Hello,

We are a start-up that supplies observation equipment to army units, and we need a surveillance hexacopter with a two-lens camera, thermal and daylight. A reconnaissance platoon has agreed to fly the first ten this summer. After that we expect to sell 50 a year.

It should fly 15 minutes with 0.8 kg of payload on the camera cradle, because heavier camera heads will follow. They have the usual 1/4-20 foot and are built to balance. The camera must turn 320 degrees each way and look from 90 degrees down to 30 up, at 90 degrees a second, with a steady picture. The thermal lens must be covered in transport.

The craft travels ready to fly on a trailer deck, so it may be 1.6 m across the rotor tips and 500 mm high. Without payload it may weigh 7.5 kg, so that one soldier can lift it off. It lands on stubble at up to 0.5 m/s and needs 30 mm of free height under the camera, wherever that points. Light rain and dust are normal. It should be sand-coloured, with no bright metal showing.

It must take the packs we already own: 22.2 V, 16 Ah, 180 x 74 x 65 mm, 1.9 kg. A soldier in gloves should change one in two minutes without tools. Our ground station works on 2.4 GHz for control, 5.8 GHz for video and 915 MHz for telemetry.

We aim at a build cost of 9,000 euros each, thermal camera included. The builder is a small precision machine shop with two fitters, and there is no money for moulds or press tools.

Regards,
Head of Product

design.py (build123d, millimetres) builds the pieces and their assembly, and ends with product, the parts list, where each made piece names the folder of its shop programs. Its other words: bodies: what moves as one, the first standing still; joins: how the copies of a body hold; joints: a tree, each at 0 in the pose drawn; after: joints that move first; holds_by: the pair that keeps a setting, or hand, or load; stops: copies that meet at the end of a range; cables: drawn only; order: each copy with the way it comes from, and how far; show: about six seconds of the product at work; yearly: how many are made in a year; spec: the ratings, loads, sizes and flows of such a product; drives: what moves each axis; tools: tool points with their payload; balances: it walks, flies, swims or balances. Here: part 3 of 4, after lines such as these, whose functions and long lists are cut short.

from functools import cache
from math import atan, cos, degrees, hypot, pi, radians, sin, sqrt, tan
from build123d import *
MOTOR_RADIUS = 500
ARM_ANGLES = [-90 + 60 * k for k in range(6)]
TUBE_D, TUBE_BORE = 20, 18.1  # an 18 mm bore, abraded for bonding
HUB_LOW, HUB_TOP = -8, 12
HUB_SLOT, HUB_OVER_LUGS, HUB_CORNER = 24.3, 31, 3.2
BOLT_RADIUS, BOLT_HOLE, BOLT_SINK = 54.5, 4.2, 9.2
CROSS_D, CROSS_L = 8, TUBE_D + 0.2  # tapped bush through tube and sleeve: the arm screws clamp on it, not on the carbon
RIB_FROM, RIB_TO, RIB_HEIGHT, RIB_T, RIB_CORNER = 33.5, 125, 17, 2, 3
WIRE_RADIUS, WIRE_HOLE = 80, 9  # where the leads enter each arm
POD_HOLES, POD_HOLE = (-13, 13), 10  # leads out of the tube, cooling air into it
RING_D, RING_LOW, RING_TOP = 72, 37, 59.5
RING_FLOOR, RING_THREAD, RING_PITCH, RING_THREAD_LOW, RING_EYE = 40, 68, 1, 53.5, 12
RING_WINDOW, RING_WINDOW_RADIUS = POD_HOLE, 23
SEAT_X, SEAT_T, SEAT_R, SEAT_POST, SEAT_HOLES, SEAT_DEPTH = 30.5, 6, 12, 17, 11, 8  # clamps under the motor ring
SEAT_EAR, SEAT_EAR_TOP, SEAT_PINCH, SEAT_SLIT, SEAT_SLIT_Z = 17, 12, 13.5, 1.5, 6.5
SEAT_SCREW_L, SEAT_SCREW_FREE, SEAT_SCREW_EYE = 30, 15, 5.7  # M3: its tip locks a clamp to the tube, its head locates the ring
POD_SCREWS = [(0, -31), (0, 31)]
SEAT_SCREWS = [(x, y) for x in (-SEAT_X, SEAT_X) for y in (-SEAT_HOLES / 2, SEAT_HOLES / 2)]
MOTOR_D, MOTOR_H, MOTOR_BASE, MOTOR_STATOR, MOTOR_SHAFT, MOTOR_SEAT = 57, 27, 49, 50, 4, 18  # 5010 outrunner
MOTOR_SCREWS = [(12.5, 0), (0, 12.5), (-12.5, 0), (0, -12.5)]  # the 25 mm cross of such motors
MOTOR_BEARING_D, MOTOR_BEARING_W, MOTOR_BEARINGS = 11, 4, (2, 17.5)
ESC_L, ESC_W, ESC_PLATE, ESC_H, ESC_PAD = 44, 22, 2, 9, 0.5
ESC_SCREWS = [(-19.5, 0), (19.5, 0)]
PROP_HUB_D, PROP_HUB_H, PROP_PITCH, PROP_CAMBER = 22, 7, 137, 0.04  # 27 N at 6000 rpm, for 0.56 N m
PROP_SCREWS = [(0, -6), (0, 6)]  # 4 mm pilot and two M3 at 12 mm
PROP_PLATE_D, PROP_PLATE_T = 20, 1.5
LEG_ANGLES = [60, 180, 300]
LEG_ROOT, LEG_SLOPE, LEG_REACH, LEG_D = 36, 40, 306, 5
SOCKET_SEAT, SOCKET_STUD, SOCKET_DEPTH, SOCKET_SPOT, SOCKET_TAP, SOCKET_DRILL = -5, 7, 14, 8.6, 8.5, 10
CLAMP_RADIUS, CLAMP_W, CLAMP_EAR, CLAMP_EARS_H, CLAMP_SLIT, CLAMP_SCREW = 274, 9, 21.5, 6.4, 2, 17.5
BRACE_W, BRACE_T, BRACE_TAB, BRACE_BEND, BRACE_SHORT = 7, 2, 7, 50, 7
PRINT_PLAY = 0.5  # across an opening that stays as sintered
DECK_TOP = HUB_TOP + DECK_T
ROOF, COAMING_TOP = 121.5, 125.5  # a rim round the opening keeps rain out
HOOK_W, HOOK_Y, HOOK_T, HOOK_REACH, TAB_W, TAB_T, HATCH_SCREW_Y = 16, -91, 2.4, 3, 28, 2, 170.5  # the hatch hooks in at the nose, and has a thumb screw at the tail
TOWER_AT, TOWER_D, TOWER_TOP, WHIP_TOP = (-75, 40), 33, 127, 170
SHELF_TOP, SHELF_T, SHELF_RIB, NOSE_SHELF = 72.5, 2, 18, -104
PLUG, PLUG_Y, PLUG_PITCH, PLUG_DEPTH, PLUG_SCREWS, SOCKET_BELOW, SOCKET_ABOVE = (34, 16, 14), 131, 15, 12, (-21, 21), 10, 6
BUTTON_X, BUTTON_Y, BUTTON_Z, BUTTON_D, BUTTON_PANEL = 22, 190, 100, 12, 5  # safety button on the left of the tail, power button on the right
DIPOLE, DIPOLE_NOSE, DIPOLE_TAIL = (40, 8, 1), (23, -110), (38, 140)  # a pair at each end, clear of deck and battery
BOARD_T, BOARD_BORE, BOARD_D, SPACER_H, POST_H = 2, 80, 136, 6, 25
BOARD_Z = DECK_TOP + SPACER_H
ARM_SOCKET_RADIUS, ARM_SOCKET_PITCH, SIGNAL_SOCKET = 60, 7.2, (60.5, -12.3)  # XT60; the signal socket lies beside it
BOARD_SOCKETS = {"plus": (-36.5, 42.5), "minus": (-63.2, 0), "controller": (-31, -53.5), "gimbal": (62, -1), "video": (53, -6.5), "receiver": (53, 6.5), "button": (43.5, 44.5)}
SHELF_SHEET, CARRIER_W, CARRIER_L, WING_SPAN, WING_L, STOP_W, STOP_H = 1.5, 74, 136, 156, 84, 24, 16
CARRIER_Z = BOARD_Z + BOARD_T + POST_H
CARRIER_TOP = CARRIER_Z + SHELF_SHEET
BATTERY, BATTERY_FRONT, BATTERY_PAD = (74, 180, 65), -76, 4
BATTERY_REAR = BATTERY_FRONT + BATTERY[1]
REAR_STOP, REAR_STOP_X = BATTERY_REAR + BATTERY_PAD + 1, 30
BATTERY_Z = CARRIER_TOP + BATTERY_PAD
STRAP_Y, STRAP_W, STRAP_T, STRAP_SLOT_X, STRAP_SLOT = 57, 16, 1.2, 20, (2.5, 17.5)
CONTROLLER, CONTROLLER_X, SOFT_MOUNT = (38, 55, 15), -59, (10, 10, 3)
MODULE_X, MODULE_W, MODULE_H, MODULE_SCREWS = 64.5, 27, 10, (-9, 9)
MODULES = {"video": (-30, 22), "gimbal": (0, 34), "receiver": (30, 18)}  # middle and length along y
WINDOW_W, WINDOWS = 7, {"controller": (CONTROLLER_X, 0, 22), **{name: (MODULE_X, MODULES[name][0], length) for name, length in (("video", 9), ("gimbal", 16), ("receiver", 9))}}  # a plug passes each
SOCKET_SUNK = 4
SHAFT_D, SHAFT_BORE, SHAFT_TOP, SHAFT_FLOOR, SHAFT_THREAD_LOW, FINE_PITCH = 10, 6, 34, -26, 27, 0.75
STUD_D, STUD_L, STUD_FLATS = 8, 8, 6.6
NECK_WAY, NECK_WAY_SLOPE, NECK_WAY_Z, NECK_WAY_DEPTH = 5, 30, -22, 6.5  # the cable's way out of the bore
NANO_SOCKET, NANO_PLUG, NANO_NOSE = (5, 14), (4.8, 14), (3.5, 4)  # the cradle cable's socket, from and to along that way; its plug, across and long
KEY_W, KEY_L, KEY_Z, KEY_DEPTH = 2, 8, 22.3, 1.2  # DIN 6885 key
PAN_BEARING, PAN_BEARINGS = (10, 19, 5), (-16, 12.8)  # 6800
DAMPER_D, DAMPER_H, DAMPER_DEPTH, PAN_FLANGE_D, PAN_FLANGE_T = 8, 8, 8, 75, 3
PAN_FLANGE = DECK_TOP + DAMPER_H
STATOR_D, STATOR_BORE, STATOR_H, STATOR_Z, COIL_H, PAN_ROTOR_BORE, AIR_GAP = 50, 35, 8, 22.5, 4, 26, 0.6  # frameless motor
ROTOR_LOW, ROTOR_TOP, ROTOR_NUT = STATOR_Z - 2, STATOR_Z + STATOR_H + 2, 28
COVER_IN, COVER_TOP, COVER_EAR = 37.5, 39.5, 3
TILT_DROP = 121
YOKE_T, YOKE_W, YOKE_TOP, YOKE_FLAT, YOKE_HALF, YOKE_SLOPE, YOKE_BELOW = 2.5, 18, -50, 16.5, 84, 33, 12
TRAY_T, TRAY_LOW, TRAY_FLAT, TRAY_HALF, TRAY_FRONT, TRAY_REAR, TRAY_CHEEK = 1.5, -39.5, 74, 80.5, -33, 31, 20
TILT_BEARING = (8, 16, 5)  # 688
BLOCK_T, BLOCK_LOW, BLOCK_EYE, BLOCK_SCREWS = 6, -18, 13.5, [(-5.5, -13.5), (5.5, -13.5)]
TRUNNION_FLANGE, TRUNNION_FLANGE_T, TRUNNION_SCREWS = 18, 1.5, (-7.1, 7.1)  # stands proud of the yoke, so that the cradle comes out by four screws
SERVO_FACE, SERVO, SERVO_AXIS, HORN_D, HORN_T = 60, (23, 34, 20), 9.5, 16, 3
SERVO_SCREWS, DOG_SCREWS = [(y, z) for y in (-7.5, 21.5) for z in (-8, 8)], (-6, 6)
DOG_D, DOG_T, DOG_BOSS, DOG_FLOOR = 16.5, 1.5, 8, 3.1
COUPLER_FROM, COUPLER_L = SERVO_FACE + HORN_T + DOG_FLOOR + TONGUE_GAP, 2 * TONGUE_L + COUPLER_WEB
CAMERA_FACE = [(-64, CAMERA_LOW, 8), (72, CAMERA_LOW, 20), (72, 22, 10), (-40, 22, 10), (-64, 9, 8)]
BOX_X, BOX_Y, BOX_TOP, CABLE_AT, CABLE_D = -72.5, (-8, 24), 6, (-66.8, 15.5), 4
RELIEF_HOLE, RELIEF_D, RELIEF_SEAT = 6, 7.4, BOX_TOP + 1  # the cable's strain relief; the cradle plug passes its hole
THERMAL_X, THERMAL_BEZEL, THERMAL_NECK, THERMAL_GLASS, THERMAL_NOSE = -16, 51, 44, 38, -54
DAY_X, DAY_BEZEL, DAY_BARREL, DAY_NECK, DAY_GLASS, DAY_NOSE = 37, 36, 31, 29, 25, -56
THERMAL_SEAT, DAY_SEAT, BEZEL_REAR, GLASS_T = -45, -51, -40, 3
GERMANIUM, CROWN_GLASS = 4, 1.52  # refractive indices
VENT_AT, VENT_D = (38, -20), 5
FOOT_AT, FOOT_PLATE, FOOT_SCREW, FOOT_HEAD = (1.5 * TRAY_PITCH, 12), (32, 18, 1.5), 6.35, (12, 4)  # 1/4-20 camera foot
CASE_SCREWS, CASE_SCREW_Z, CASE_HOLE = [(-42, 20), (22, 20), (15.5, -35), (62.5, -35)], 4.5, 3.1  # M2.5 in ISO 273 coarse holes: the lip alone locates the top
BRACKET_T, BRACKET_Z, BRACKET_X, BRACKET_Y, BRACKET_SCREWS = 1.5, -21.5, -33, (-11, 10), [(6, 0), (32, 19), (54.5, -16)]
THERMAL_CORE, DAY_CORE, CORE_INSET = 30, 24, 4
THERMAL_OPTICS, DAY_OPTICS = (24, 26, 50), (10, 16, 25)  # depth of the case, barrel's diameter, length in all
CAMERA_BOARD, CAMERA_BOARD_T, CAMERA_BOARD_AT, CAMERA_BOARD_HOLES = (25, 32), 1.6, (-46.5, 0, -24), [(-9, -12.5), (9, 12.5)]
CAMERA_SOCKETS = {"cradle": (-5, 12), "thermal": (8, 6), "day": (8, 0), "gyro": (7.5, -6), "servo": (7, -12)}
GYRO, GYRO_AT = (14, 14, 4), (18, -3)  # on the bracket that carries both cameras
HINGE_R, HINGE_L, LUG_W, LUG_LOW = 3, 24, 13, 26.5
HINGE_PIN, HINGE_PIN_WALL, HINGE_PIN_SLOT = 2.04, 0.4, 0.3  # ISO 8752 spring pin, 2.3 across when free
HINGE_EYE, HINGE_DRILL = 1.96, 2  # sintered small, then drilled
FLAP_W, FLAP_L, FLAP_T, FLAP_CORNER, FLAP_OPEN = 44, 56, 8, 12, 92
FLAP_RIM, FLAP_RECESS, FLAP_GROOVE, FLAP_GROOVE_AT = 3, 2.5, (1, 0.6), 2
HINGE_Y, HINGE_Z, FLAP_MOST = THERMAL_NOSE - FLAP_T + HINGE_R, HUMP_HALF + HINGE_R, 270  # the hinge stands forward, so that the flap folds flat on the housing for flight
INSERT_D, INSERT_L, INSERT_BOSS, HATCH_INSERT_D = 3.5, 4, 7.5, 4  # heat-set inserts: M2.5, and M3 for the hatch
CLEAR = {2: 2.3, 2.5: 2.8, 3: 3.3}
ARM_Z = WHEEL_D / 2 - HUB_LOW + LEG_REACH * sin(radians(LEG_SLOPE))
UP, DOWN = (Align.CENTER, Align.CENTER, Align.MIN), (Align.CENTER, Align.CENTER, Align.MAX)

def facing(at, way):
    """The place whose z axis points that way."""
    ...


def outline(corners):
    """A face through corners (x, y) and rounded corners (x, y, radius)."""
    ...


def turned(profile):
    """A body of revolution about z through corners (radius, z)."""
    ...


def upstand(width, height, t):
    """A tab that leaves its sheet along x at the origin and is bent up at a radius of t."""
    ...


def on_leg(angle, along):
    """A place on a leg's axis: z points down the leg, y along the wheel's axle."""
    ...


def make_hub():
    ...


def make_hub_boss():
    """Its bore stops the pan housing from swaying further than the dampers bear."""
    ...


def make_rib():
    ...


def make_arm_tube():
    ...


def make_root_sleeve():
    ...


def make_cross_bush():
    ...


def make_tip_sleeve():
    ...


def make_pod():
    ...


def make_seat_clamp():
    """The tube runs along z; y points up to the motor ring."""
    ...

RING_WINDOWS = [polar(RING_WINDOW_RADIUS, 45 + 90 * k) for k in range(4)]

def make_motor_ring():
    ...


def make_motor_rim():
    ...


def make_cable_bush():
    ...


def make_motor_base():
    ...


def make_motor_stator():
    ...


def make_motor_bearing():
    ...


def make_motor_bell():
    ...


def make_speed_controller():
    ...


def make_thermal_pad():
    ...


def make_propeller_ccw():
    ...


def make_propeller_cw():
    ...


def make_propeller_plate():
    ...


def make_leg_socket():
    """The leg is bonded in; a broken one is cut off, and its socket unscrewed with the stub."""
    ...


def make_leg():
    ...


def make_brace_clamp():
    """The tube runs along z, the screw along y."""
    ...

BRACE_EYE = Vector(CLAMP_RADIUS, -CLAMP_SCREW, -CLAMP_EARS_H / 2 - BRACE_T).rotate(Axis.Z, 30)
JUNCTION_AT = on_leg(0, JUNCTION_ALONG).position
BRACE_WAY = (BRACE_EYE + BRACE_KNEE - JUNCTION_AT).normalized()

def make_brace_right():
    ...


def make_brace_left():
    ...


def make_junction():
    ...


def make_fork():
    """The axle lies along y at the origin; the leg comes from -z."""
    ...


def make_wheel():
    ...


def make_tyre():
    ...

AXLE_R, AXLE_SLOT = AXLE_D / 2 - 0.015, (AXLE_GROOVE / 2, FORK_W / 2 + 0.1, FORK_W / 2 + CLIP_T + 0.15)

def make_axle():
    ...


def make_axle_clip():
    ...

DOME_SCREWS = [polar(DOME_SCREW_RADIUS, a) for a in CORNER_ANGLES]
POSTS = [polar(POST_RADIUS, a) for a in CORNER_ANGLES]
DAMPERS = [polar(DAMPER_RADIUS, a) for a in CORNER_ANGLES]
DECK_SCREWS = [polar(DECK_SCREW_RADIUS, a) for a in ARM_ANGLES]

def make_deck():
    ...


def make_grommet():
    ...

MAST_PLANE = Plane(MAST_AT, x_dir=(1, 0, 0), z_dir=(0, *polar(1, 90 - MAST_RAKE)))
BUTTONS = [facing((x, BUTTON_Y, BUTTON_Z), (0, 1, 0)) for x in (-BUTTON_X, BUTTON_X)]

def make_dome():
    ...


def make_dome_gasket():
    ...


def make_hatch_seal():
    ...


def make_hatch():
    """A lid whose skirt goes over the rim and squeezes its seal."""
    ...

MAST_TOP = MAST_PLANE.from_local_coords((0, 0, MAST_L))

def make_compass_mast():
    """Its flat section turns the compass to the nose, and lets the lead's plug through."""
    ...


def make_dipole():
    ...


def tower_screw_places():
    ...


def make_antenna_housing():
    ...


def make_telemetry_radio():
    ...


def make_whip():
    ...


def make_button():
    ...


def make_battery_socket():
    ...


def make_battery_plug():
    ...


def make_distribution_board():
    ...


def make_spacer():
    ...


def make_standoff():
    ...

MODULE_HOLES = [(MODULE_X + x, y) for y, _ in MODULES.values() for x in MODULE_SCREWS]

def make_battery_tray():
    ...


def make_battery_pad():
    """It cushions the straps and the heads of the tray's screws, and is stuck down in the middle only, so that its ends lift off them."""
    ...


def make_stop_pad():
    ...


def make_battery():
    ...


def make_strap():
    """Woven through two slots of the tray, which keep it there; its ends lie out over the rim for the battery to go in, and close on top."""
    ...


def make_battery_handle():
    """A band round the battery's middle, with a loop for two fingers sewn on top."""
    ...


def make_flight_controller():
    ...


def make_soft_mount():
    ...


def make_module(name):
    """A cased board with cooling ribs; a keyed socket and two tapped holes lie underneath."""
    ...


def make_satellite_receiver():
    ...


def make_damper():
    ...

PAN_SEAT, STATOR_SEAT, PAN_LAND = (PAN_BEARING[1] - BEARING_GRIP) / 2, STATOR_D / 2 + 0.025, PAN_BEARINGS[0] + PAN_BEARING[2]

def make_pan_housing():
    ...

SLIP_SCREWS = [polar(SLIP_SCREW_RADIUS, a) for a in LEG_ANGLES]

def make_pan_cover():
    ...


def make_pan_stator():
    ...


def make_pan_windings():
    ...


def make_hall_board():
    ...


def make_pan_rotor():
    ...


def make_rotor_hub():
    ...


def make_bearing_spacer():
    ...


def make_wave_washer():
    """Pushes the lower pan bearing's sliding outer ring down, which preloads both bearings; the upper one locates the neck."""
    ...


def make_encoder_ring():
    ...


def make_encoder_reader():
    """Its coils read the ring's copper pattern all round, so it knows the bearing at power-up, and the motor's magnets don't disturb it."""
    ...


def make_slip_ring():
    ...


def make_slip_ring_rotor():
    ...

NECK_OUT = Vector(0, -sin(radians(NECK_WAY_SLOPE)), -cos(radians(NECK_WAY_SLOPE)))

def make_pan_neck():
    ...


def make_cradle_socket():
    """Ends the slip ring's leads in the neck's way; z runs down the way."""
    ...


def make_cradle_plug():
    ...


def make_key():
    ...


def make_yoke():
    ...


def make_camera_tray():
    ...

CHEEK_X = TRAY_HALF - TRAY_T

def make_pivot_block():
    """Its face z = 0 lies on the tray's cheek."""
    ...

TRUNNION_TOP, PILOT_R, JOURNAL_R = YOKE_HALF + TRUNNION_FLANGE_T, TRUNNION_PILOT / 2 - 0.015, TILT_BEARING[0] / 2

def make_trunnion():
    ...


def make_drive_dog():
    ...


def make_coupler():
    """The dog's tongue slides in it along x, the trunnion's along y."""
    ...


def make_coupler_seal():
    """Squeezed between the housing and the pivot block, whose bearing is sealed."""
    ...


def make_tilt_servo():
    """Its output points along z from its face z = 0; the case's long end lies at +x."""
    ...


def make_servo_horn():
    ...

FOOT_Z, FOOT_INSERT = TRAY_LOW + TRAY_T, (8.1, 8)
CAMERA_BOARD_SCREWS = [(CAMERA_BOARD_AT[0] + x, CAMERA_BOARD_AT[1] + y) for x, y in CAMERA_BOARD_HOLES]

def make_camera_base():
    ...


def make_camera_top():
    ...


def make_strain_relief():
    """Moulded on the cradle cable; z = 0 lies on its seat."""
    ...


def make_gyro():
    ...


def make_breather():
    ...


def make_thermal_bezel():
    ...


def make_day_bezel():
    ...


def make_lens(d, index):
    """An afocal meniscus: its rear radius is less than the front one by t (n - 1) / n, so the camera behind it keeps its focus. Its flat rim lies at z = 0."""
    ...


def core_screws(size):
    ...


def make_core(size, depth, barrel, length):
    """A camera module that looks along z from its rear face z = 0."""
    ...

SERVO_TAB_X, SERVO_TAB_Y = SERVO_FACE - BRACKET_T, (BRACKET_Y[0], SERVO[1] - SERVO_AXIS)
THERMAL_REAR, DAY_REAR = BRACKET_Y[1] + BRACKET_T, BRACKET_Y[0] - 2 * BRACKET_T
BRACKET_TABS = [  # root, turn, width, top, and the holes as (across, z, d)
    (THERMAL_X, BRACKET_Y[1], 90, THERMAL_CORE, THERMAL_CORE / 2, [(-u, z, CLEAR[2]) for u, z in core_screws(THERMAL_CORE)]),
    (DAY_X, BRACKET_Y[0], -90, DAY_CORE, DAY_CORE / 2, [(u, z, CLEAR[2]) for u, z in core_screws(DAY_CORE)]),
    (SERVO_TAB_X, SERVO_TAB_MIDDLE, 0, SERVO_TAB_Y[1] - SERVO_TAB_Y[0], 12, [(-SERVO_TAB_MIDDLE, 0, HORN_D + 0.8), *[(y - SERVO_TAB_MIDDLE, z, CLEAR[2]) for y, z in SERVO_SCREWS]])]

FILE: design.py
BRACKET_BASE = [(BRACKET_X, BRACKET_Y[0], 2), (50.5, BRACKET_Y[0]), (50.5, -20, 2), (SERVO_TAB_X, -20, 2), (SERVO_TAB_X, SERVO_TAB_Y[1]), (27.5, SERVO_TAB_Y[1], 2), (27.5, BRACKET_Y[1], 2), (BRACKET_X, BRACKET_Y[1], 1)]


def make_camera_bracket():
    with BuildPart() as bracket:
        with BuildSketch(Plane.XY.offset(BRACKET_Z)):
            add(outline(BRACKET_BASE))
            with Locations(*BRACKET_SCREWS):
                Circle(CLEAR[2.5] / 2, mode=Mode.SUBTRACT)
        extrude(amount=BRACKET_T)
        for x, y, turn, width, top, holes in BRACKET_TABS:
            root = Pos(x, y) * Rot(0, 0, turn)
            with Locations(root * Pos(0, 0, BRACKET_Z)):
                add(upstand(width, top - BRACKET_Z, BRACKET_T))
            for across, z, d in holes:
                with Locations(root * facing((0, across, z), (1, 0, 0))):
                    Cylinder(d / 2, 3 * BRACKET_T, align=UP, mode=Mode.SUBTRACT)
    return bracket.part


def make_camera_board():
    with BuildPart() as board:
        Box(*CAMERA_BOARD, CAMERA_BOARD_T, align=UP)
        with Locations(*CAMERA_BOARD_HOLES):
            Hole(1.1)
    return board.part


def make_foot_plate():
    with BuildPart() as plate:
        with BuildSketch():
            RectangleRounded(*FOOT_PLATE[:2], 2)
        extrude(amount=FOOT_PLATE[2])
        Hole(FOOT_SCREW / 2 + 0.15)
    return plate.part


def make_camera_screw():
    with BuildPart() as screw:
        add(turned([(0, FOOT_HEAD[1]), (FOOT_HEAD[0] / 2, FOOT_HEAD[1], 0.8), (FOOT_HEAD[0] / 2, 0), (FOOT_SCREW / 2, 0), (FOOT_SCREW / 2, -9.4), (FOOT_SCREW / 2 - 0.6, -10), (0, -10)]))
        with Locations((0, 0, FOOT_HEAD[1])):
            Box(FOOT_HEAD[0], 1.6, 3, mode=Mode.SUBTRACT)
    return screw.part


def flap_outline(inset):
    x, tip = FLAP_W / 2, -FLAP_L
    half = [(HINGE_L / 2, 0), (x, -FLAP_CORNER, 6), (x, tip + FLAP_CORNER, 8), (x - FLAP_CORNER, tip, 8)]
    face = outline(half + [(-c[0], *c[1:]) for c in half[::-1]])
    return offset(face, -inset, kind=Kind.INTERSECTION, mode=Mode.PRIVATE) if inset else face


def make_lens_flap():
    """As shut, with its hinge along x at the origin."""
    slot, outside = HINGE_Z - LUG_LOW + 1, Plane.XZ.offset(HINGE_R)
    with BuildPart() as flap:
        with BuildSketch(outside):
            add(flap_outline(0))
        extrude(amount=-FLAP_T)
        chamfer([e for e in flap.edges().group_by(Axis.Y)[0] + flap.edges().group_by(Axis.Y)[-1] if e.center().Z < -1], 1)
        with BuildSketch(outside.offset(-FLAP_GROOVE_AT)):  # groove round the edge
            add(flap_outline(0))
            add(flap_outline(FLAP_GROOVE[1]), mode=Mode.SUBTRACT)
        extrude(amount=-FLAP_GROOVE[0], mode=Mode.SUBTRACT)
        with BuildSketch(outside.offset(-FLAP_T)):  # hollow that faces the lens
            add(flap_outline(FLAP_RIM))
            Rectangle(FLAP_W, 2 * (slot + FLAP_RIM), mode=Mode.SUBTRACT)
        extrude(amount=FLAP_RECESS, mode=Mode.SUBTRACT)
        Cylinder(HINGE_R, HINGE_L, rotation=(0, 90, 0))
        Box(LUG_W + PRINT_PLAY, 2 * FLAP_T, 2 * slot, mode=Mode.SUBTRACT)
        Cylinder(HINGE_EYE / 2, FLAP_W, rotation=(0, 90, 0), mode=Mode.SUBTRACT)  # the spring pin presses outward in it
    return flap.part


# Standard parts

def screw(head, d, length, key, top):
    """A screw whose head has that profile, with a hexagon socket."""
    with BuildPart() as part:
        add(turned([(0, top), *head, (d / 2, 0.12 * d - length), (0.38 * d, -length), (0, -length)]))
        with BuildSketch(Plane.XY.offset(top)):
            RegularPolygon(key / 2, 6, major_radius=False)
        extrude(amount=-0.4 * d, mode=Mode.SUBTRACT)
    return part.part


def make_cap_screw(d, length):
    r, key = {2: (1.9, 1.5), 2.5: (2.25, 2), 3: (2.75, 2.5)}[d]
    return screw([(r - 0.1 * d, d), (r, 0.9 * d), (r, 0), (d / 2, 0)], d, length, key, d)


def make_button_screw(d, length):
    r, h, key = {2.5: (2.35, 1.4, 1.5), 3: (2.85, 1.65, 2)}[d]
    return screw([(0.45 * r, h), (0.8 * r, 0.62 * h), (r, 0.15 * h), (r, 0), (d / 2, 0)], d, length, key, h)


def make_sunk_screw(d, length):
    return screw([(1.12 * d, 0), (d / 2, -0.62 * d)], d, length, {2: 1.3, 2.5: 1.5, 3: 2, 4: 2.5}[d], 0)


def make_pan_screw(d, length):
    return screw([(0.6 * d, 0.8 * d), (0.96 * d, 0.4 * d), (0.96 * d, 0), (d / 2, 0)], d, length, 0.7 * d, 0.8 * d)


def make_tapping_screw():
    return turned([(0, 1.8), (1.4, 1.8), (2.1, 1), (2.1, 0), (1.1, 0), (1.1, -4.7), (0.2, -6.5), (0, -6.5)])


def make_thumb_screw():
    """DIN 464, M3 x 6."""
    with BuildPart() as part:
        add(turned([(0, 7.5), (5.7, 7.5), (6, 7.2), (6, 5.3), (5.7, 5), (3, 5), (3, 0), (1.5, 0), (1.5, -5.7), (1.2, -6), (0, -6)]))
        with Locations((0, 0, 6.25)):
            with PolarLocations(6, 34):
                Box(0.6, 0.6, 2.5, rotation=(0, 0, 45), mode=Mode.SUBTRACT)  # knurl
    return part.part


def make_nut(d, flats, height):
    with BuildPart() as nut:
        with BuildSketch():
            RegularPolygon(flats / 2, 6, major_radius=False)
        extrude(amount=height)
        Hole(d / 2)
    return nut.part


def make_insert(d, outside, length):
    return turned([(d / 2, 0), (outside / 2, 0), (outside / 2, -length), (d / 2, -length)])


def make_pin(d, length):
    return turned([(0, 0), (0.4 * d, 0), (d / 2, 0.1 * d), (d / 2, length - 0.1 * d), (0.4 * d, length), (0, length)])


def make_spring_pin():
    with BuildPart() as pin:
        add(make_pin(HINGE_PIN, HINGE_L))
        Cylinder(HINGE_PIN / 2 - HINGE_PIN_WALL, HINGE_L, align=UP, mode=Mode.SUBTRACT)
        Box(HINGE_PIN, HINGE_PIN_SLOT, HINGE_L, align=(Align.MIN, Align.CENTER, Align.MIN), mode=Mode.SUBTRACT)
    return pin.part


def make_inner_ring(bore, outside, width):
    r = bore / 2 + 0.16 * (outside - bore)
    return turned([(bore / 2, 0), (r, 0), (r, width), (bore / 2, width)])


def make_outer_ring(bore, outside, width):
    """With its balls and seals."""
    r, seal = bore / 2 + 0.16 * (outside - bore) + 0.03, outside / 2 - 0.16 * (outside - bore)
    return turned([(r, 0.3), (seal, 0.3), (seal, 0), (outside / 2, 0), (outside / 2, width), (seal, width), (seal, width - 0.3), (r, width - 0.3)])


# Places

FRAME = Pos(0, 0, ARM_Z)
FLIP = Rot(180, 0, 0)
ARMS = [FRAME * Rot(0, 0, a) for a in ARM_ANGLES]
TUBES = [arm * Rot(0, 90, 0) for arm in ARMS]
CLAMPS = [arm * Plane((CLAMP_RADIUS, 0, 0), x_dir=(0, s, 0), z_dir=(s, 0, 0)).location for arm, s in zip(ARMS, (1, -1) * 3)]  # ears toward the leg
PODS = [arm * Pos(MOTOR_RADIUS, 0) for arm in ARMS]
MOTORS = [pod * Pos(0, 0, RING_FLOOR) for pod in PODS]
PROPELLERS = [motor * Pos(0, 0, MOTOR_H) * Rot(0, 0, 90) for motor in MOTORS]
LEG_SIDES = [FRAME * Rot(0, 0, a) for a in LEG_ANGLES]
LEGS = [FRAME * on_leg(a, 0) for a in LEG_ANGLES]
FORKS = [leg * Pos(0, 0, LEG_REACH) for leg in LEGS]
WHEELS = [fork * Rot(90, 0, 0) for fork in FORKS]
CAMERA = FRAME * Pos(0, 0, -TILT_DROP)
ALONG_X = Plane.YZ.location
PIVOTS = [CAMERA * ALONG_X, CAMERA * Rot(0, 0, 180) * ALONG_X]
SERVO_AT = PIVOTS[0] * Pos(0, 0, SERVO_FACE)
SIGHTS = [CAMERA * Pos(x, 0) * Rot(90, 0, 0) for x in (THERMAL_X, DAY_X)]  # z along the line of sight
HINGE = CAMERA * Pos(THERMAL_X, HINGE_Y, HINGE_Z)
TOWER = FRAME * Pos(*TOWER_AT)
STOP_PADS = [(0, BATTERY_FRONT, CARRIER_Z + STOP_H / 2 + 2), *[(x, REAR_STOP, SHELF_TOP - SHELF_RIB / 2) for x in (-REAR_STOP_X, REAR_STOP_X)]]
NECK_MOUTH = FRAME * facing((0, 0, NECK_WAY_Z), NECK_OUT)
DIPOLES = [Pos(s * x, y, SHELF_TOP) * Rot(0, 0, turn) for (x, y), turn in ((DIPOLE_NOSE, 0), (DIPOLE_TAIL, 90)) for s in (1, -1)]
SOCKET = FRAME * Pos(0, PLUG_Y, SHELF_TOP)
CONTROLLER_Z = CARRIER_TOP + SOFT_MOUNT[2]


def core_place(x, rear):
    return CAMERA * Pos(x, rear) * Rot(90, 0, 0)


def core_screw_places(x, size, face):
    return [CAMERA * facing((x + u, face, v), (0, 1, 0)) for u, v in core_screws(size)]


if __name__ == "__main__":
    tube, root_sleeve, cross_bush, tip_sleeve, rib, brace_clamp = make_arm_tube(), make_root_sleeve(), make_cross_bush(), make_tip_sleeve(), make_rib(), make_brace_clamp()
    pod, seat_clamp, motor_ring, motor_rim, seat_screw = make_pod(), make_seat_clamp(), make_motor_ring(), make_motor_rim(), make_cap_screw(3, SEAT_SCREW_L)
    motor_base, motor_stator, motor_bearing, motor_bell = make_motor_base(), make_motor_stator(), make_motor_bearing(), make_motor_bell()
    speed_controller, thermal_pad, cable_bush = make_speed_controller(), make_thermal_pad(), make_cable_bush()
    propeller_ccw, propeller_cw, propeller_plate = make_propeller_ccw(), make_propeller_cw(), make_propeller_plate()
    leg_socket, leg, brace_right, brace_left, junction = make_leg_socket(), make_leg(), make_brace_right(), make_brace_left(), make_junction()
    fork, wheel, tyre, axle, axle_clip = make_fork(), make_wheel(), make_tyre(), make_axle(), make_axle_clip()
    grommet, damper, spacer, standoff, strap, soft_mount = make_grommet(), make_damper(), make_spacer(), make_standoff(), make_strap(), make_soft_mount()
    stop_pad, dipole, button, button_nut = make_stop_pad(), make_dipole(), make_button(), make_nut(BUTTON_D, 18, 6)
    pan_inner, pan_outer = make_inner_ring(*PAN_BEARING), make_outer_ring(*PAN_BEARING)
    tilt_inner, tilt_outer, pivot_block, trunnion = make_inner_ring(*TILT_BEARING), make_outer_ring(*TILT_BEARING), make_pivot_block(), make_trunnion()
    insert, tapping_screw, nut = make_insert(2.5, INSERT_D, INSERT_L), make_tapping_screw(), make_nut(2.5, 5, 2)

    cap_2x5, cap_25x8, cap_25x12, cap_3x10 = make_cap_screw(2, 5), make_cap_screw(2.5, 8), make_cap_screw(2.5, 12), make_cap_screw(3, 10)
    button_25x6, button_3x8, button_3x12, button_3x16 = make_button_screw(2.5, 6), make_button_screw(3, 8), make_button_screw(3, 12), make_button_screw(3, 16)
    sunk_2x6, sunk_25x8, sunk_3x6, sunk_4x12, pan_2x4 = make_sunk_screw(2, 6), make_sunk_screw(2.5, 8), make_sunk_screw(3, 6), make_sunk_screw(4, 12), make_pan_screw(2, 4)

    assembly = Compound(children=[
        FRAME * make_hub(),  # Hub
        FRAME * make_hub_boss(),  # Hub boss
        *[at * tube for at in TUBES],  # Arm tube
        *[at * root_sleeve for at in TUBES],  # Root sleeve
        *[at * facing((BOLT_RADIUS, -CROSS_L / 2, 0), (0, 1, 0)) * cross_bush for at in ARMS],  # Cross bush
        *[at * tip_sleeve for at in TUBES],  # Tip sleeve
        *[at * Pos(0, y) * Rot(90, 0, 0) * rib for at in ARMS for y in (-CROSS_L / 2, CROSS_L / 2 + RIB_T)],  # Rib
        *[at * facing((BOLT_RADIUS, s * HUB_OVER_LUGS / 2, 0), (0, s, 0)) * sunk_4x12 for at in ARMS for s in (-1, 1)],  # Arm screw
        *[at * brace_clamp for at in CLAMPS],  # Brace clamp
        *[at * facing((CLAMP_SCREW, -CLAMP_EARS_H / 2 - BRACE_T, 0), (0, -1, 0)) * cap_25x12 for at in CLAMPS],  # Brace screw
        *[at * facing((CLAMP_SCREW, CLAMP_EARS_H / 2, 0), (0, 1, 0)) * nut for at in CLAMPS],  # Brace nut
        *[at * pod for at in PODS],  # Pod
        *[at * Pos(x, y, RING_LOW) * insert for at in PODS for x, y in POD_SCREWS],  # Pod insert
        *[at * Pos(x, 0) * ALONG_X * seat_clamp for at in PODS for x in (-SEAT_X, SEAT_X)],  # Seat clamp
        *[at * Pos(x, SEAT_PINCH, SEAT_EAR_TOP) * cap_25x12 for at in PODS for x in (-SEAT_X, SEAT_X)],  # Pinch screw
        *[at * Pos(x, 0, RING_LOW) * seat_screw for at in PODS for x in (-SEAT_X, SEAT_X)],  # Seat screw
        *[at * Pos(place) * cable_bush for at in PODS for place in ((POD_HOLES[0], 0, TUBE_D / 2), (*RING_WINDOWS[0], RING_FLOOR))],  # Cable bush
        *[at * motor_ring for at in PODS],  # Motor ring
        *[at * Pos(x, y) * cap_25x8 for at in MOTORS for x, y in SEAT_SCREWS + POD_SCREWS],  # Ring screw
        *[at * motor_rim for at in PODS],  # Motor rim
        *[at * motor_base for at in MOTORS],  # Motor base
        *[at * motor_stator for at in MOTORS],  # Motor stator
        *[at * Pos(0, 0, z) * motor_bearing for at in MOTORS for z in MOTOR_BEARINGS],  # Motor bearing
        *[at * Rot(0, 0, 90) * motor_bell for at in MOTORS],  # Motor bell
        *[at * Pos(x, y, RING_LOW) * FLIP * sunk_3x6 for at in PODS for x, y in MOTOR_SCREWS],  # Motor screw
        *[at * Pos(0, 0, RING_LOW) * thermal_pad for at in PODS],  # Thermal pad
        *[at * Pos(0, 0, RING_LOW - ESC_PAD) * speed_controller for at in PODS],  # Speed controller
        *[at * Pos(x, y, RING_LOW - ESC_PAD - ESC_PLATE) * FLIP * cap_2x5 for at in PODS for x, y in ESC_SCREWS],  # Speed controller screw
        *[at * propeller_ccw for at in PROPELLERS[::2]],  # Propeller CCW
        *[at * propeller_cw for at in PROPELLERS[1::2]],  # Propeller CW
        *[at * Pos(0, 0, PROP_HUB_H) * propeller_plate for at in PROPELLERS],  # Propeller plate
        *[at * Pos(x, y, PROP_HUB_H + PROP_PLATE_T) * button_3x12 for at in PROPELLERS for x, y in PROP_SCREWS],  # Propeller screw

        *[at * leg_socket for at in LEGS],  # Leg socket
        *[at * leg for at in LEGS],  # Leg
        *[at * Pos(JUNCTION_AT) * junction for at in LEG_SIDES],  # Junction
        *[at * Pos(BRACE_EYE) * brace_right for at in LEG_SIDES],  # Brace right
        *[at * Pos(BRACE_EYE.X, -BRACE_EYE.Y, BRACE_EYE.Z) * Rot(0, 0, 180) * brace_left for at in LEG_SIDES],  # Brace left
        *[at * fork for at in FORKS],  # Fork
        *[at * wheel for at in WHEELS],  # Wheel
        *[at * tyre for at in WHEELS],  # Tyre
        *[at * axle for at in WHEELS],  # Axle
        *[at * Pos(0, 0, AXLE_SLOT[1]) * axle_clip for at in WHEELS],  # Axle clip

        FRAME * Pos(0, 0, HUB_TOP) * make_deck(),  # Deck
        *[FRAME * Pos(x, y, DECK_TOP) * sunk_25x8 for x, y in DECK_SCREWS],  # Deck screw
        *[at * Pos(WIRE_RADIUS, 0, HUB_TOP) * grommet for at in ARMS],  # Grommet
        *[FRAME * Pos(x, y, DECK_TOP) * spacer for x, y in POSTS],  # Board spacer
        FRAME * Pos(0, 0, BOARD_Z) * make_distribution_board(),  # Distribution board
        *[FRAME * Pos(x, y, BOARD_Z + BOARD_T) * standoff for x, y in POSTS],  # Standoff
        *[FRAME * Pos(x, y, HUB_TOP) * FLIP * button_3x16 for x, y in POSTS],  # Standoff screw
        FRAME * Pos(0, 0, CARRIER_Z) * make_battery_tray(),  # Battery tray
        *[FRAME * Pos(x, y, CARRIER_TOP) * button_3x8 for x, y in POSTS],  # Tray screw
        FRAME * Pos(0, 0, CARRIER_TOP) * make_battery_pad(),  # Battery pad
        *[FRAME * Pos(x, y, z) * Rot(90, 0, 0) * stop_pad for x, y, z in STOP_PADS],  # Stop pad
        FRAME * Pos(0, BATTERY_FRONT, BATTERY_Z) * make_battery(),  # Battery
        FRAME * Pos(0, (BATTERY_FRONT + BATTERY_REAR) / 2, BATTERY_Z) * make_battery_handle(),  # Battery handle
        *[FRAME * Pos(0, y) * strap for y in (-STRAP_Y, STRAP_Y)],  # Battery strap
        *[FRAME * Pos(CONTROLLER_X + x, y, CARRIER_TOP) * soft_mount for x in (-12, 12) for y in (-20, 20)],  # Soft mount
        FRAME * Pos(CONTROLLER_X, 0, CONTROLLER_Z) * make_flight_controller(),  # Flight controller
        FRAME * Pos(MODULE_X, MODULES["video"][0], CARRIER_TOP) * make_module("video"),  # Video transmitter
        FRAME * Pos(MODULE_X, MODULES["gimbal"][0], CARRIER_TOP) * make_module("gimbal"),  # Gimbal controller
        FRAME * Pos(MODULE_X, MODULES["receiver"][0], CARRIER_TOP) * make_module("receiver"),  # Control receiver
        *[FRAME * Pos(x, y, CARRIER_Z) * FLIP * button_25x6 for x, y in MODULE_HOLES],  # Module screw

        FRAME * Pos(0, 0, DECK_TOP) * make_dome_gasket(),  # Dome gasket
        FRAME * make_dome(),  # Dome
        *[FRAME * Pos(x, y, DECK_TOP) * FLIP * insert for x, y in DOME_SCREWS],  # Dome insert
        *[FRAME * Pos(x, y, HUB_TOP) * FLIP * sunk_25x8 for x, y in DOME_SCREWS],  # Dome screw
        FRAME * make_hatch_seal(),  # Hatch seal
        FRAME * make_hatch(),  # Hatch
        FRAME * Pos(0, HATCH_SCREW_Y, ROOF) * make_insert(3, HATCH_INSERT_D, INSERT_L),  # Hatch insert
        FRAME * Pos(0, HATCH_SCREW_Y, ROOF + TAB_T) * make_thumb_screw(),  # Hatch screw
        FRAME * make_compass_mast(),  # Compass mast
        FRAME * Pos(MAST_TOP) * make_satellite_receiver(),  # Satellite receiver
        *[FRAME * at * dipole for at in DIPOLES],  # Link antenna
        TOWER * make_antenna_housing(),  # Antenna housing
        *[TOWER * at * tapping_screw for at in tower_screw_places()],  # Antenna housing screw
        TOWER * Pos(0, 0, TOWER_TOP) * make_telemetry_radio(),  # Telemetry radio
        TOWER * Pos(0, 0, TOWER_TOP) * make_whip(),  # Whip antenna
        FRAME * BUTTONS[0] * button,  # Safety button
        FRAME * BUTTONS[1] * button,  # Power button
        *[FRAME * at * Pos(0, 0, -BUTTON_PANEL) * FLIP * button_nut for at in BUTTONS],  # Button nut
        SOCKET * make_battery_socket(),  # Battery socket
        *[SOCKET * Pos(x, 0, 2) * tapping_screw for x in PLUG_SCREWS],  # Socket screw
        SOCKET * Pos(0, 0, SOCKET_ABOVE) * make_battery_plug(),  # Battery plug

        *[FRAME * Pos(x, y, DECK_TOP) * damper for x, y in DAMPERS],  # Damper
        FRAME * make_pan_housing(),  # Pan housing
        *[FRAME * Pos(0, 0, z) * pan_outer for z in PAN_BEARINGS],  # Pan bearing outer ring
        *[FRAME * Pos(0, 0, z) * pan_inner for z in PAN_BEARINGS],  # Pan bearing inner ring
        FRAME * make_bearing_spacer(),  # Bearing spacer
        FRAME * Pos(0, 0, PAN_LAND) * make_wave_washer(),  # Wave washer
        FRAME * Pos(0, 0, STATOR_Z) * make_pan_stator(),  # Pan stator
        FRAME * Pos(0, 0, STATOR_Z) * make_pan_windings(),  # Pan windings
        FRAME * Pos(0, 0, STATOR_Z + STATOR_H + COIL_H) * make_hall_board(),  # Pan Hall board
        FRAME * Pos(0, 0, ROTOR_LOW) * make_pan_rotor(),  # Pan rotor
        FRAME * Rot(0, 0, -90) * make_rotor_hub(),  # Rotor hub
        FRAME * Pos(0, KEY_DEPTH - SHAFT_D / 2, KEY_Z) * Rot(90, 0, 0) * make_key(),  # Rotor key
        FRAME * Pos(0, 0, ROTOR_NUT) * make_nut(SHAFT_D, 16, 5),  # Shaft nut
        FRAME * Pos(0, 0, ROTOR_TOP) * make_encoder_ring(),  # Encoder ring
        FRAME * Pos(0, 0, COVER_IN) * make_encoder_reader(),  # Encoder reader
        FRAME * make_pan_cover(),  # Pan cover
        *[FRAME * Pos(x, y, PAN_FLANGE + PAN_FLANGE_T + COVER_EAR) * cap_3x10 for x, y in DAMPERS],  # Pan housing screw
        FRAME * make_slip_ring(),  # Slip ring
        FRAME * make_slip_ring_rotor(),  # Slip ring rotor
        *[FRAME * Pos(x, y, COVER_TOP + 2) * tapping_screw for x, y in SLIP_SCREWS],  # Slip ring screw
        FRAME * make_pan_neck(),  # Pan neck
        NECK_MOUTH * make_cradle_socket(),  # Cradle socket
        NECK_MOUTH * Pos(0, 0, NANO_SOCKET[1]) * make_cradle_plug(),  # Cradle plug

        FRAME * make_yoke(),  # Yoke
        FRAME * Pos(0, 0, YOKE_TOP - YOKE_T) * FLIP * make_nut(STUD_D, 13, 4),  # Yoke nut
        *[at * trunnion for at in PIVOTS],  # Trunnion
        *[at * Pos(0, y, TRUNNION_TOP) * pan_2x4 for at in PIVOTS for y in TRUNNION_SCREWS],  # Trunnion screw
        CAMERA * make_camera_tray(),  # Camera tray
        *[at * Pos(0, 0, CHEEK_X) * pivot_block for at in PIVOTS],  # Pivot block
        *[at * Pos(x, y, TRAY_HALF) * sunk_2x6 for at in PIVOTS for x, y in BLOCK_SCREWS],  # Block screw
        *[at * Pos(0, 0, CHEEK_X - TILT_BEARING[2]) * tilt_outer for at in PIVOTS],  # Tilt bearing outer ring
        *[at * Pos(0, 0, CHEEK_X - TILT_BEARING[2]) * tilt_inner for at in PIVOTS],  # Tilt bearing inner ring
        CAMERA * Pos(*FOOT_AT, TRAY_LOW) * FLIP * make_foot_plate(),  # Foot plate
        CAMERA * Pos(*FOOT_AT, TRAY_LOW - FOOT_PLATE[2]) * FLIP * make_camera_screw(),  # Camera screw
        CAMERA * Pos(*FOOT_AT, FOOT_Z) * FLIP * make_insert(FOOT_SCREW, *FOOT_INSERT),  # Foot insert

        CAMERA * make_camera_base(),  # Camera base
        CAMERA * make_camera_top(),  # Camera top
        *[CAMERA * Pos(x, y) * insert for x, y in CASE_SCREWS],  # Case insert
        *[CAMERA * Pos(x, y, CASE_SCREW_Z) * cap_25x8 for x, y in CASE_SCREWS],  # Case screw
        CAMERA * make_camera_bracket(),  # Camera bracket
        *[CAMERA * Pos(x, y, BRACKET_Z) * insert for x, y in BRACKET_SCREWS],  # Bracket insert
        *[CAMERA * Pos(x, y, BRACKET_Z + BRACKET_T) * button_25x6 for x, y in BRACKET_SCREWS],  # Bracket screw
        core_place(THERMAL_X, THERMAL_REAR) * make_core(THERMAL_CORE, *THERMAL_OPTICS),  # Thermal camera
        core_place(DAY_X, DAY_REAR) * make_core(DAY_CORE, *DAY_OPTICS),  # Daylight camera
        *[at * pan_2x4 for at in core_screw_places(THERMAL_X, THERMAL_CORE, THERMAL_REAR + BRACKET_T) + core_screw_places(DAY_X, DAY_CORE, DAY_REAR + BRACKET_T)],  # Core screw
        SERVO_AT * make_tilt_servo(),  # Tilt servo
        SERVO_AT * make_servo_horn(),  # Tilt servo horn
        *[SERVO_AT * Pos(x, y, BRACKET_T) * pan_2x4 for x, y in SERVO_SCREWS],  # Servo screw
        SERVO_AT * Pos(0, 0, HORN_T) * make_drive_dog(),  # Drive dog
        *[SERVO_AT * Pos(0, y, HORN_T + DOG_T) * pan_2x4 for y in DOG_SCREWS],  # Dog screw
        PIVOTS[0] * Pos(0, 0, COUPLER_FROM) * make_coupler(),  # Coupler
        PIVOTS[0] * Pos(0, 0, CAMERA_FACE[1][0]) * make_coupler_seal(),  # Coupler seal
        CAMERA * Pos(*GYRO_AT, BRACKET_Z + BRACKET_T) * make_gyro(),  # Camera gyro
        CAMERA * Pos(CAMERA_BOARD_AT) * make_camera_board(),  # Camera board
        *[CAMERA * Pos(x, y, CAMERA_BOARD_AT[2] + CAMERA_BOARD_T) * tapping_screw for x, y in CAMERA_BOARD_SCREWS],  # Camera board screw
        SIGHTS[0] * make_thermal_bezel(),  # Thermal bezel
        SIGHTS[0] * Pos(0, 0, -THERMAL_SEAT) * make_lens(THERMAL_GLASS, GERMANIUM),  # Thermal lens
        SIGHTS[1] * make_day_bezel(),  # Day bezel
        SIGHTS[1] * Pos(0, 0, -DAY_SEAT) * make_lens(DAY_GLASS, CROWN_GLASS),  # Day lens
        CAMERA * Pos(*VENT_AT, CAMERA_FACE[2][1]) * make_breather(),  # Breather
        CAMERA * Pos(*CABLE_AT, RELIEF_SEAT) * make_strain_relief(),  # Strain relief
        HINGE * Rot(-FLAP_OPEN, 0, 0) * make_lens_flap(),  # Lens flap
        HINGE * ALONG_X * Pos(0, 0, -HINGE_L / 2) * make_spring_pin(),  # Flap pin
    ])


def xyz(place, at=(0, 0, 0)):
    return [round(v, 3) for v in (place * Pos(at)).position]


def way(place, along):
    return [round(v, 5) for v in (place * Pos(along)).position - place.position]


def one(*names, k=0):
    """The copies of those pieces that belong to arm or leg k."""
    return [f"{name}-{k + 1}" for name in names]


def some(name, each, k=0):
    return [f"{name}-{k * each + n + 1}" for n in range(each)]


def put(copies, side=None, travel=0):
    return {"put": copies, "from": list(side), "travel": travel} if side else {"put": copies}


def group(name, steps, side, travel):
    """Built aside, then put in as one."""
    return [{"group": name, "steps": steps}, put([f"@{name}"], side, travel)]


def made(folder, material, finish, **more):
    return {"folder": folder, "material": material, "finish": finish, **more}


def unit(name, material, finish, grams, **more):
    return {"bought": name, "material": material, "finish": finish, "grams": grams, **more}


def thread(male, d, pitch, start, end):
    return {"male": male, "d": d, "pitch": pitch, "from": list(start), "to": list(end)}


def tapped(d, pitch, places, start, end):
    return [thread(False, d, pitch, (x, y, start), (x, y, end)) for x, y in places]


def lead(d, finish, place, corners, body="frame"):
    """A cable in straight runs, bent round each corner at a little over three diameters."""
    points = [Vector(xyz(place, c)) for c in corners]
    runs = [(b - a).normalized() for a, b in zip(points, points[1:])]
    through = [(points[0], runs[0])]
    for corner, before, after in zip(points[1:], runs, runs[1:]):
        reach = 3.1 * d * tan(radians(before.get_angle(after)) / 2)
        through += [(corner - before * reach, before), (corner + after * reach, after)]
    through.append((points[-1], runs[-1]))
    return {"d": d, "finish": finish, "through": [[body, [round(v, 2) for v in p], [round(v, 3) for v in run]] for p, run in through]}


ABOVE, BELOW, LEFT, RIGHT, FRONT, REAR = (0, 0, 1), (0, 0, -1), (-1, 0, 0), (1, 0, 0), (0, -1, 0), (0, 1, 0)
PROPELLER = [f"Propeller {hand}-{n}" for n in (1, 2, 3) for hand in ("CCW", "CW")]


def arm_steps(k):
    out, back, right, left = (way(ARMS[k], v) for v in (RIGHT, LEFT, REAR, FRONT))
    screws, clamps, bushes = some("Arm screw", 2, k), some("Seat clamp", 2, k), some("Cable bush", 2, k)
    return [
        *group(f"arm {k + 1}", [put(one("Arm tube", k=k)), put(one("Root sleeve", k=k), back, 90), put(one("Cross bush", k=k), left, 25), put(one("Tip sleeve", k=k), out, 90)], out, 60),
        put(some("Rib", 2, k), BELOW, 25), put(screws[:1], left, 13), put(screws[1:], right, 13), put(one("Brace clamp", k=k), out, 280),
        *group(f"pod {k + 1}", [put(one("Pod", k=k)), put(some("Pod insert", 2, k), ABOVE, 10),
                                *[{"put": [clamp], "path": [[0, 0, 6], way(ARMS[k], (x, 0, 0)), [0, 0, 54]]} for clamp, x in zip(clamps, (5, -5))]], out, 100),
        put(some("Seat screw", 2, k), ABOVE, 35), put(some("Pinch screw", 2, k), ABOVE, 40), put(bushes[:1], ABOVE, 40)]


def drive_steps(k):
    """The drive shuts the pod, so it goes on once the arm's leads are drawn in through the deck's grommet and plugged into it."""
    return [
        *group(f"drive {k + 1}", [put(one("Motor ring", k=k)), put(some("Cable bush", 2, k)[1:], ABOVE, 30), put(one("Motor base", "Motor stator", "Motor bell", k=k) + some("Motor bearing", 2, k), ABOVE, 25), put(some("Motor screw", 4, k), BELOW, 10),
                                  put(one("Thermal pad", k=k), BELOW, 10), put(one("Speed controller", k=k), BELOW, 10), put(some("Speed controller screw", 2, k), BELOW, 15)], ABOVE, 20),
        put(some("Ring screw", 6, k), ABOVE, 40), put(one("Motor rim", k=k), ABOVE, 20)]


def leg_steps(k):
    down, side, other = way(LEGS[k], ABOVE), way(WHEELS[k], ABOVE), way(WHEELS[k], BELOW)
    right, left = (way(LEG_SIDES[k], (BRACE_WAY.X, s * BRACE_WAY.Y, BRACE_WAY.Z)) for s in (1, -1))
    braces = group(f"braces {k + 1}", [put(one("Junction", k=k)), put(one("Brace right", k=k), right, 20), put(one("Brace left", k=k), left, 20)], down, 120)
    foot = group(f"foot {k + 1}", [put(one("Fork", k=k)), *group(f"wheel {k + 1}", [put(one("Wheel", k=k)), put(one("Tyre", k=k), side, 8)], down, 30),
                                   put(one("Axle", k=k), other, 15), put(one("Axle clip", k=k), way(WHEELS[k], LEFT), 10)], down, 15)
    return [put(one("Leg socket", k=k), down, 25), *group(f"leg {k + 1}", [put(one("Leg", k=k)), *braces, *foot], down, 25)]


def pan_bearing(k):
    return one("Pan bearing outer ring", "Pan bearing inner ring", k=k)


def pivot_steps(k, outward):
    return [*group(f"pivot {k + 1}", [put(one("Pivot block", k=k)), put(one("Tilt bearing outer ring", "Tilt bearing inner ring", k=k), outward, 8)], ABOVE, 35), put(some("Block screw", 2, k), outward, 12)]


DECK_STEPS = [
    *group("deck", [put(one("Deck")), put(some("Grommet", 6), ABOVE, 8), put(some("Board spacer", 4), ABOVE, 8), put(one("Distribution board"), ABOVE, 10), put(some("Standoff", 4), ABOVE, 10),
                    put(some("Standoff screw", 4), BELOW, 20), put(one("Dome gasket"), ABOVE, 40)], ABOVE, 20),
    put(some("Deck screw", 6), ABOVE, 40), put(some("Damper", 4), ABOVE, 45)]

PAN_STEPS = [
    *group("pan housing", [put(one("Pan housing")), put(pan_bearing(1), ABOVE, 30)], ABOVE, 70),
    *group("pan neck", [put(one("Pan neck")), put(pan_bearing(0), ABOVE, 60), put(one("Bearing spacer"), ABOVE, 50), put(one("Wave washer"), ABOVE, 50)], BELOW, 60),
    {"put": one("Rotor key"), "path": [[0, -4, 0], [0, 0, 35]]},
    put(one("Pan stator", "Pan windings", "Pan Hall board"), ABOVE, 30),
    *group("pan rotor", [put(one("Rotor hub")), put(one("Pan rotor"), ABOVE, 20), put(one("Encoder ring"), ABOVE, 8)], ABOVE, 30),
    put(one("Shaft nut"), ABOVE, 20),
    *group("pan cover", [put(one("Pan cover")), put(one("Encoder reader"), BELOW, 15)], ABOVE, 25),
    put(some("Pan housing screw", 4), ABOVE, 30), put(one("Slip ring", "Slip ring rotor"), ABOVE, 20), put(some("Slip ring screw", 3), ABOVE, 15),
    put(one("Cradle socket"), way(FRAME, NECK_OUT), 20)]  # soldered to the slip ring's leads where they hang out of the neck, then bonded in

# The battery socket hangs on the board's leads and lies on the tray while the dome goes on or comes off; it is slid into its notch through the roof.
DOME_STEPS = [
    *group("battery tray", [put(one("Battery tray")), put(one("Stop pad"), REAR, 8), {"put": some("Battery strap", 2), "in_place": "threaded"},
                            put(one("Video transmitter", "Gimbal controller", "Control receiver"), ABOVE, 10), put(some("Module screw", 6), BELOW, 10),
                            put(some("Soft mount", 4), ABOVE, 10), put(one("Flight controller"), ABOVE, 10)], ABOVE, 10),
    put(some("Tray screw", 4), ABOVE, 25), put(one("Battery pad"), ABOVE, 20),
    *group("dome", [put(one("Dome")), put(some("Dome insert", 4), BELOW, 8), put(one("Hatch insert"), ABOVE, 8), put(one("Hatch seal"), ABOVE, 8), {"put": some("Stop pad", 3)[1:], "path": [[0, -5, 0], [0, 0, 75]]},
                    *[{"put": [copy], "path": [[0, 0, 3], [x, y, 0], [0, 0, 60]]} for copy, (x, y) in zip(some("Link antenna", 4), ((-10, 45), (10, 45), (-10, -15), (10, -15)))],
                    put(one("Safety button", "Power button"), REAR, 20), {"put": some("Button nut", 2), "path": [[0, -35, 0], [0, 0, 45]]},
                    *group("compass", [put(one("Compass mast")), put(one("Satellite receiver"), ABOVE, 10)], way(MAST_PLANE.location, ABOVE), 25),
                    *group("antenna", [put(one("Antenna housing")), put(one("Telemetry radio"), BELOW, 35), put(one("Whip antenna"), ABOVE, 10)], ABOVE, 30),
                    *[put([screw], way(at, ABOVE), 8) for screw, at in zip(some("Antenna housing screw", 2), tower_screw_places())]], ABOVE, 110),
    put(some("Dome screw", 4), BELOW, 12), {"put": one("Battery socket"), "path": [[0, -45, 0], [0, 0, 70]]}, put(some("Socket screw", 2), ABOVE, 65)]

CAMERA_STEPS = [
    put(one("Camera base")), put(some("Case insert", 4) + some("Bracket insert", 3), ABOVE, 30), put(one("Foot insert"), BELOW, 12), {"put": one("Camera board"), "path": [[0, 0, 8], [4, 0, 0], [0, 0, 25]]}, put(some("Camera board screw", 2), ABOVE, 35),
    *group("optics", [put(one("Camera bracket")), put(one("Thermal camera", "Daylight camera"), FRONT, 40), put(some("Core screw", 4), REAR, 8), {"put": one("Tilt servo", "Tilt servo horn"), "path": [[-4, 0, 0], [0, 0, 30]]},
                      put(some("Servo screw", 4), RIGHT, 8), put(one("Drive dog"), RIGHT, 8), put(some("Dog screw", 2), RIGHT, 10), put(one("Coupler"), RIGHT, 8), put(one("Camera gyro"), ABOVE, 10)], ABOVE, 30),
    put(some("Bracket screw", 3), ABOVE, 45),
    *group("thermal lens", [put(one("Thermal bezel")), put(one("Thermal lens"), REAR, 12)], ABOVE, 45),
    *group("day lens", [put(one("Day bezel")), put(one("Day lens"), REAR, 16)], ABOVE, 45),
    *group("camera top", [put(one("Camera top")), put(one("Strain relief"), BELOW, 12)], ABOVE, 35), put(some("Case screw", 4), ABOVE, 40), put(one("Coupler seal"), RIGHT, 6),
    put(one("Breather"), ABOVE, 8), put(one("Lens flap"), FRONT, 15), put(one("Flap pin"), LEFT, 30)]

CRADLE_STEPS = [
    put(one("Yoke"), BELOW, 15), put(one("Yoke nut"), BELOW, 10),
    *group("cradle", [put(one("Camera tray")), *pivot_steps(0, RIGHT), *pivot_steps(1, LEFT), *group("camera", CAMERA_STEPS, ABOVE, 55),
                      put(one("Foot plate"), BELOW, 8), put(one("Camera screw"), BELOW, 15)], BELOW, 55),
    put(["Trunnion-1"], RIGHT, 22), put(["Trunnion-2"], LEFT, 22), put(some("Trunnion screw", 2), RIGHT, 8), put(some("Trunnion screw", 2, 1), LEFT, 8),
    put(one("Cradle plug"), way(FRAME, NECK_OUT), 8)]

FLIGHT_STEPS = [
    *group("battery", [put(one("Battery")), put(one("Battery handle"), REAR, 105)], ABOVE, 80), put(one("Battery plug"), ABOVE, 65),
    {"put": one("Hatch"), "turn": {"at": xyz(FRAME, (0, HOOK_Y, ROOF + TAB_T)), "axis": list(RIGHT), "angle": 2.5}, "path": [[0, -3.8, 0], [0, 0, 15]]}, put(one("Hatch screw"), ABOVE, 10),
    put(PROPELLER, ABOVE, 10), put(some("Propeller plate", 6), ABOVE, 8), put(some("Propeller screw", 12), ABOVE, 15)]

RED, BLACK, GREY, BLUE = "red rubber", "black rubber", "#77787a plastic", "blue rubber"
BOARD_TOP, ESC_LOW = BOARD_Z + BOARD_T, RING_LOW - ESC_PAD - ESC_H
CONTROLLER_TOP = CONTROLLER_Z + CONTROLLER[2] - 1.5


def arm_leads(k):
    pod_hole = MOTOR_RADIUS + POD_HOLES[0]
    power = [lead(2.6, colour, ARMS[k], [(ARM_SOCKET_RADIUS, s * ARM_SOCKET_PITCH / 2, BOARD_TOP + 4), *[(x, s * 1.4, z) for x, z in ((WIRE_RADIUS - 0.8, BOARD_TOP + 4), (WIRE_RADIUS - 0.8, -3), (pod_hole + 0.8, -3), (pod_hole + 0.8, ESC_LOW))]])
             for colour, s in ((RED, 1), (BLACK, -1))]
    signal = lead(1.5, GREY, ARMS[k], [(*SIGNAL_SOCKET, BOARD_TOP), (*SIGNAL_SOCKET, BOARD_TOP + 11), (WIRE_RADIUS + 1.8, 0, BOARD_TOP + 11), (WIRE_RADIUS + 1.8, 0, 0.5), (pod_hole - 2, 0, 0.5), (pod_hole - 2, 0, ESC_LOW)])
    phases = [lead(2.2, BLUE, PODS[k] * Rot(0, 0, 45), [(RING_WINDOW_RADIUS - 10, y, ESC_LOW + 2), (RING_WINDOW_RADIUS, y, ESC_LOW + 2), (RING_WINDOW_RADIUS, y, RING_FLOOR + 5)]) for y in (-2.3, 0, 2.3)]
    return [*power, signal, *phases]

def riser(d, name, underside):
    """From a socket of the distribution board up through the tray's window."""
    (x, y), (u, v, _) = BOARD_SOCKETS[name], WINDOWS[name]
    return lead(d, GREY, FRAME, [(x, y, BOARD_TOP), (x, y, BOARD_TOP + 3 * d + 2), (u, v, CARRIER_Z - 7), (u, v, underside + SOCKET_SUNK)])


def battery_leads(colour, x, name):
    """8 AWG, plus beside minus: from the battery to its plug, and from the socket under the tray to the board."""
    high, low = SHELF_TOP + SOCKET_ABOVE + PLUG[2], SHELF_TOP - SOCKET_BELOW
    return [lead(6.5, colour, FRAME, [(x, BATTERY_REAR, high + 20.5), (x, PLUG_Y, high + 20.5), (x, PLUG_Y, high)]),
            lead(6.5, colour, FRAME, [(x, PLUG_Y, low), (x, PLUG_Y, low - 20.2), (*BOARD_SOCKETS[name], low - 20.2), (*BOARD_SOCKETS[name], BOARD_TOP)])]


def coax(name, x, end, *corners):
    """From a radio's top, along the battery's side to an antenna."""
    y, z = MODULES[name][0] + end * 5, SHELF_TOP + 5 + (x - 48)
    return lead(1.2, GREY, FRAME, [(MODULE_X + 10, y, CARRIER_TOP + MODULE_H), (MODULE_X + 10, y, z), (x, y, z), *[(u, v, z) for u, v in corners], (*corners[-1], SHELF_TOP + DIPOLE[2])])


def pan_lead(d, y, *end):
    """From the gimbal controller down the tray's slot and over the pan cover."""
    return lead(d, GREY, FRAME, [(MODULE_X - MODULE_W / 2, y, 57.5), (44.7, y, 57.5), (44.7, y, 45), *end])


def camera_lead(name, *corners, d=2):
    x, y = (a + b for a, b in zip(CAMERA_BOARD_AT, CAMERA_SOCKETS[name]))
    return lead(d, GREY, CAMERA, [(x, y, CAMERA_BOARD_AT[2] + CAMERA_BOARD_T), (x, y, corners[0][2]), *corners], "tilt")


NECK_CABLE = lead(CABLE_D, GREY, FRAME, [(0, 0, SHAFT_TOP - 4), (0, 0, NECK_WAY_Z), tuple(Vector(0, 0, NECK_WAY_Z) + NECK_OUT * NANO_SOCKET[0])], "pan")
CRADLE_CABLE = {"d": CABLE_D, "finish": GREY, "through": [
    ["pan", xyz(NECK_MOUTH, (0, 0, NANO_SOCKET[1] + NANO_PLUG[1])), way(FRAME, NECK_OUT)],
    *[["pan", xyz(FRAME, at)] for at in [(-7, -13, -61.5), (-22, 8, -67), (-42, 16, -71)]],
    *[["tilt", xyz(CAMERA, at), list(run)] for at, run in [((*CABLE_AT, BOX_TOP + 10), BELOW), ((*CABLE_AT, -7), BELOW), ((CABLE_AT[0] + 13, CABLE_AT[1] - 2, -20), RIGHT)]]]}

ALUMINIUM, HARD, SHEET, NYLON, STAINLESS = "aluminium 6061-T6", "aluminium 7075-T6", "aluminium 5052-H32", "PA12", "stainless steel 303"
SAND, BRIGHT, GUNMETAL, SOOT, BLACKENED = "#b9a583 paint", "aluminium", "grey anodised", "black anodised", "blackened steel"  # bright only where it is hidden
OUTRUNNER = "brushless outrunner motor 5010, 360 KV, shaft 4, 25.2 V 30 A"
TORQUE_MOTOR = "frameless brushless motor kit 50 x 8 with Hall board, 0.25 N m, 3.4 A"
SLIP_RING = "capsule slip ring 12.5 mm, 12 ways of 2 A"
BUS_SERVO = "bus servo 12 V, 288 to 1 metal gears, 1 N m stalled, magnetic angle sensor"
FLAP_FOLDED = FLAP_MOST - FLAP_OPEN
MODULE_THREADS = tapped(2.5, 0.45, [(x, 0) for x in MODULE_SCREWS], 0, 5.5)

product = {
    "name": "Surveillance hexacopter with a pan and tilt camera",
    "yearly": 50,
    "balances": True,
    "pieces": {
        "Hub": made("hub", ALUMINIUM, GUNMETAL, threads=[thread(False, LEG_D, 0.8, xyz(on_leg(a, SOCKET_SEAT)), xyz(on_leg(a, SOCKET_SEAT - SOCKET_TAP))) for a in LEG_ANGLES]),
        "Hub boss": made("hub_boss", ALUMINIUM, GUNMETAL),
        "Arm tube": unit("carbon tube 20 x 18, twill weave, cut to length and drilled", "carbon fibre", SAND, 44),
        "Root sleeve": made("root_sleeve", ALUMINIUM, BRIGHT),
        "Cross bush": made("cross_bush", HARD, BRIGHT),
        "Tip sleeve": made("tip_sleeve", ALUMINIUM, SOOT),
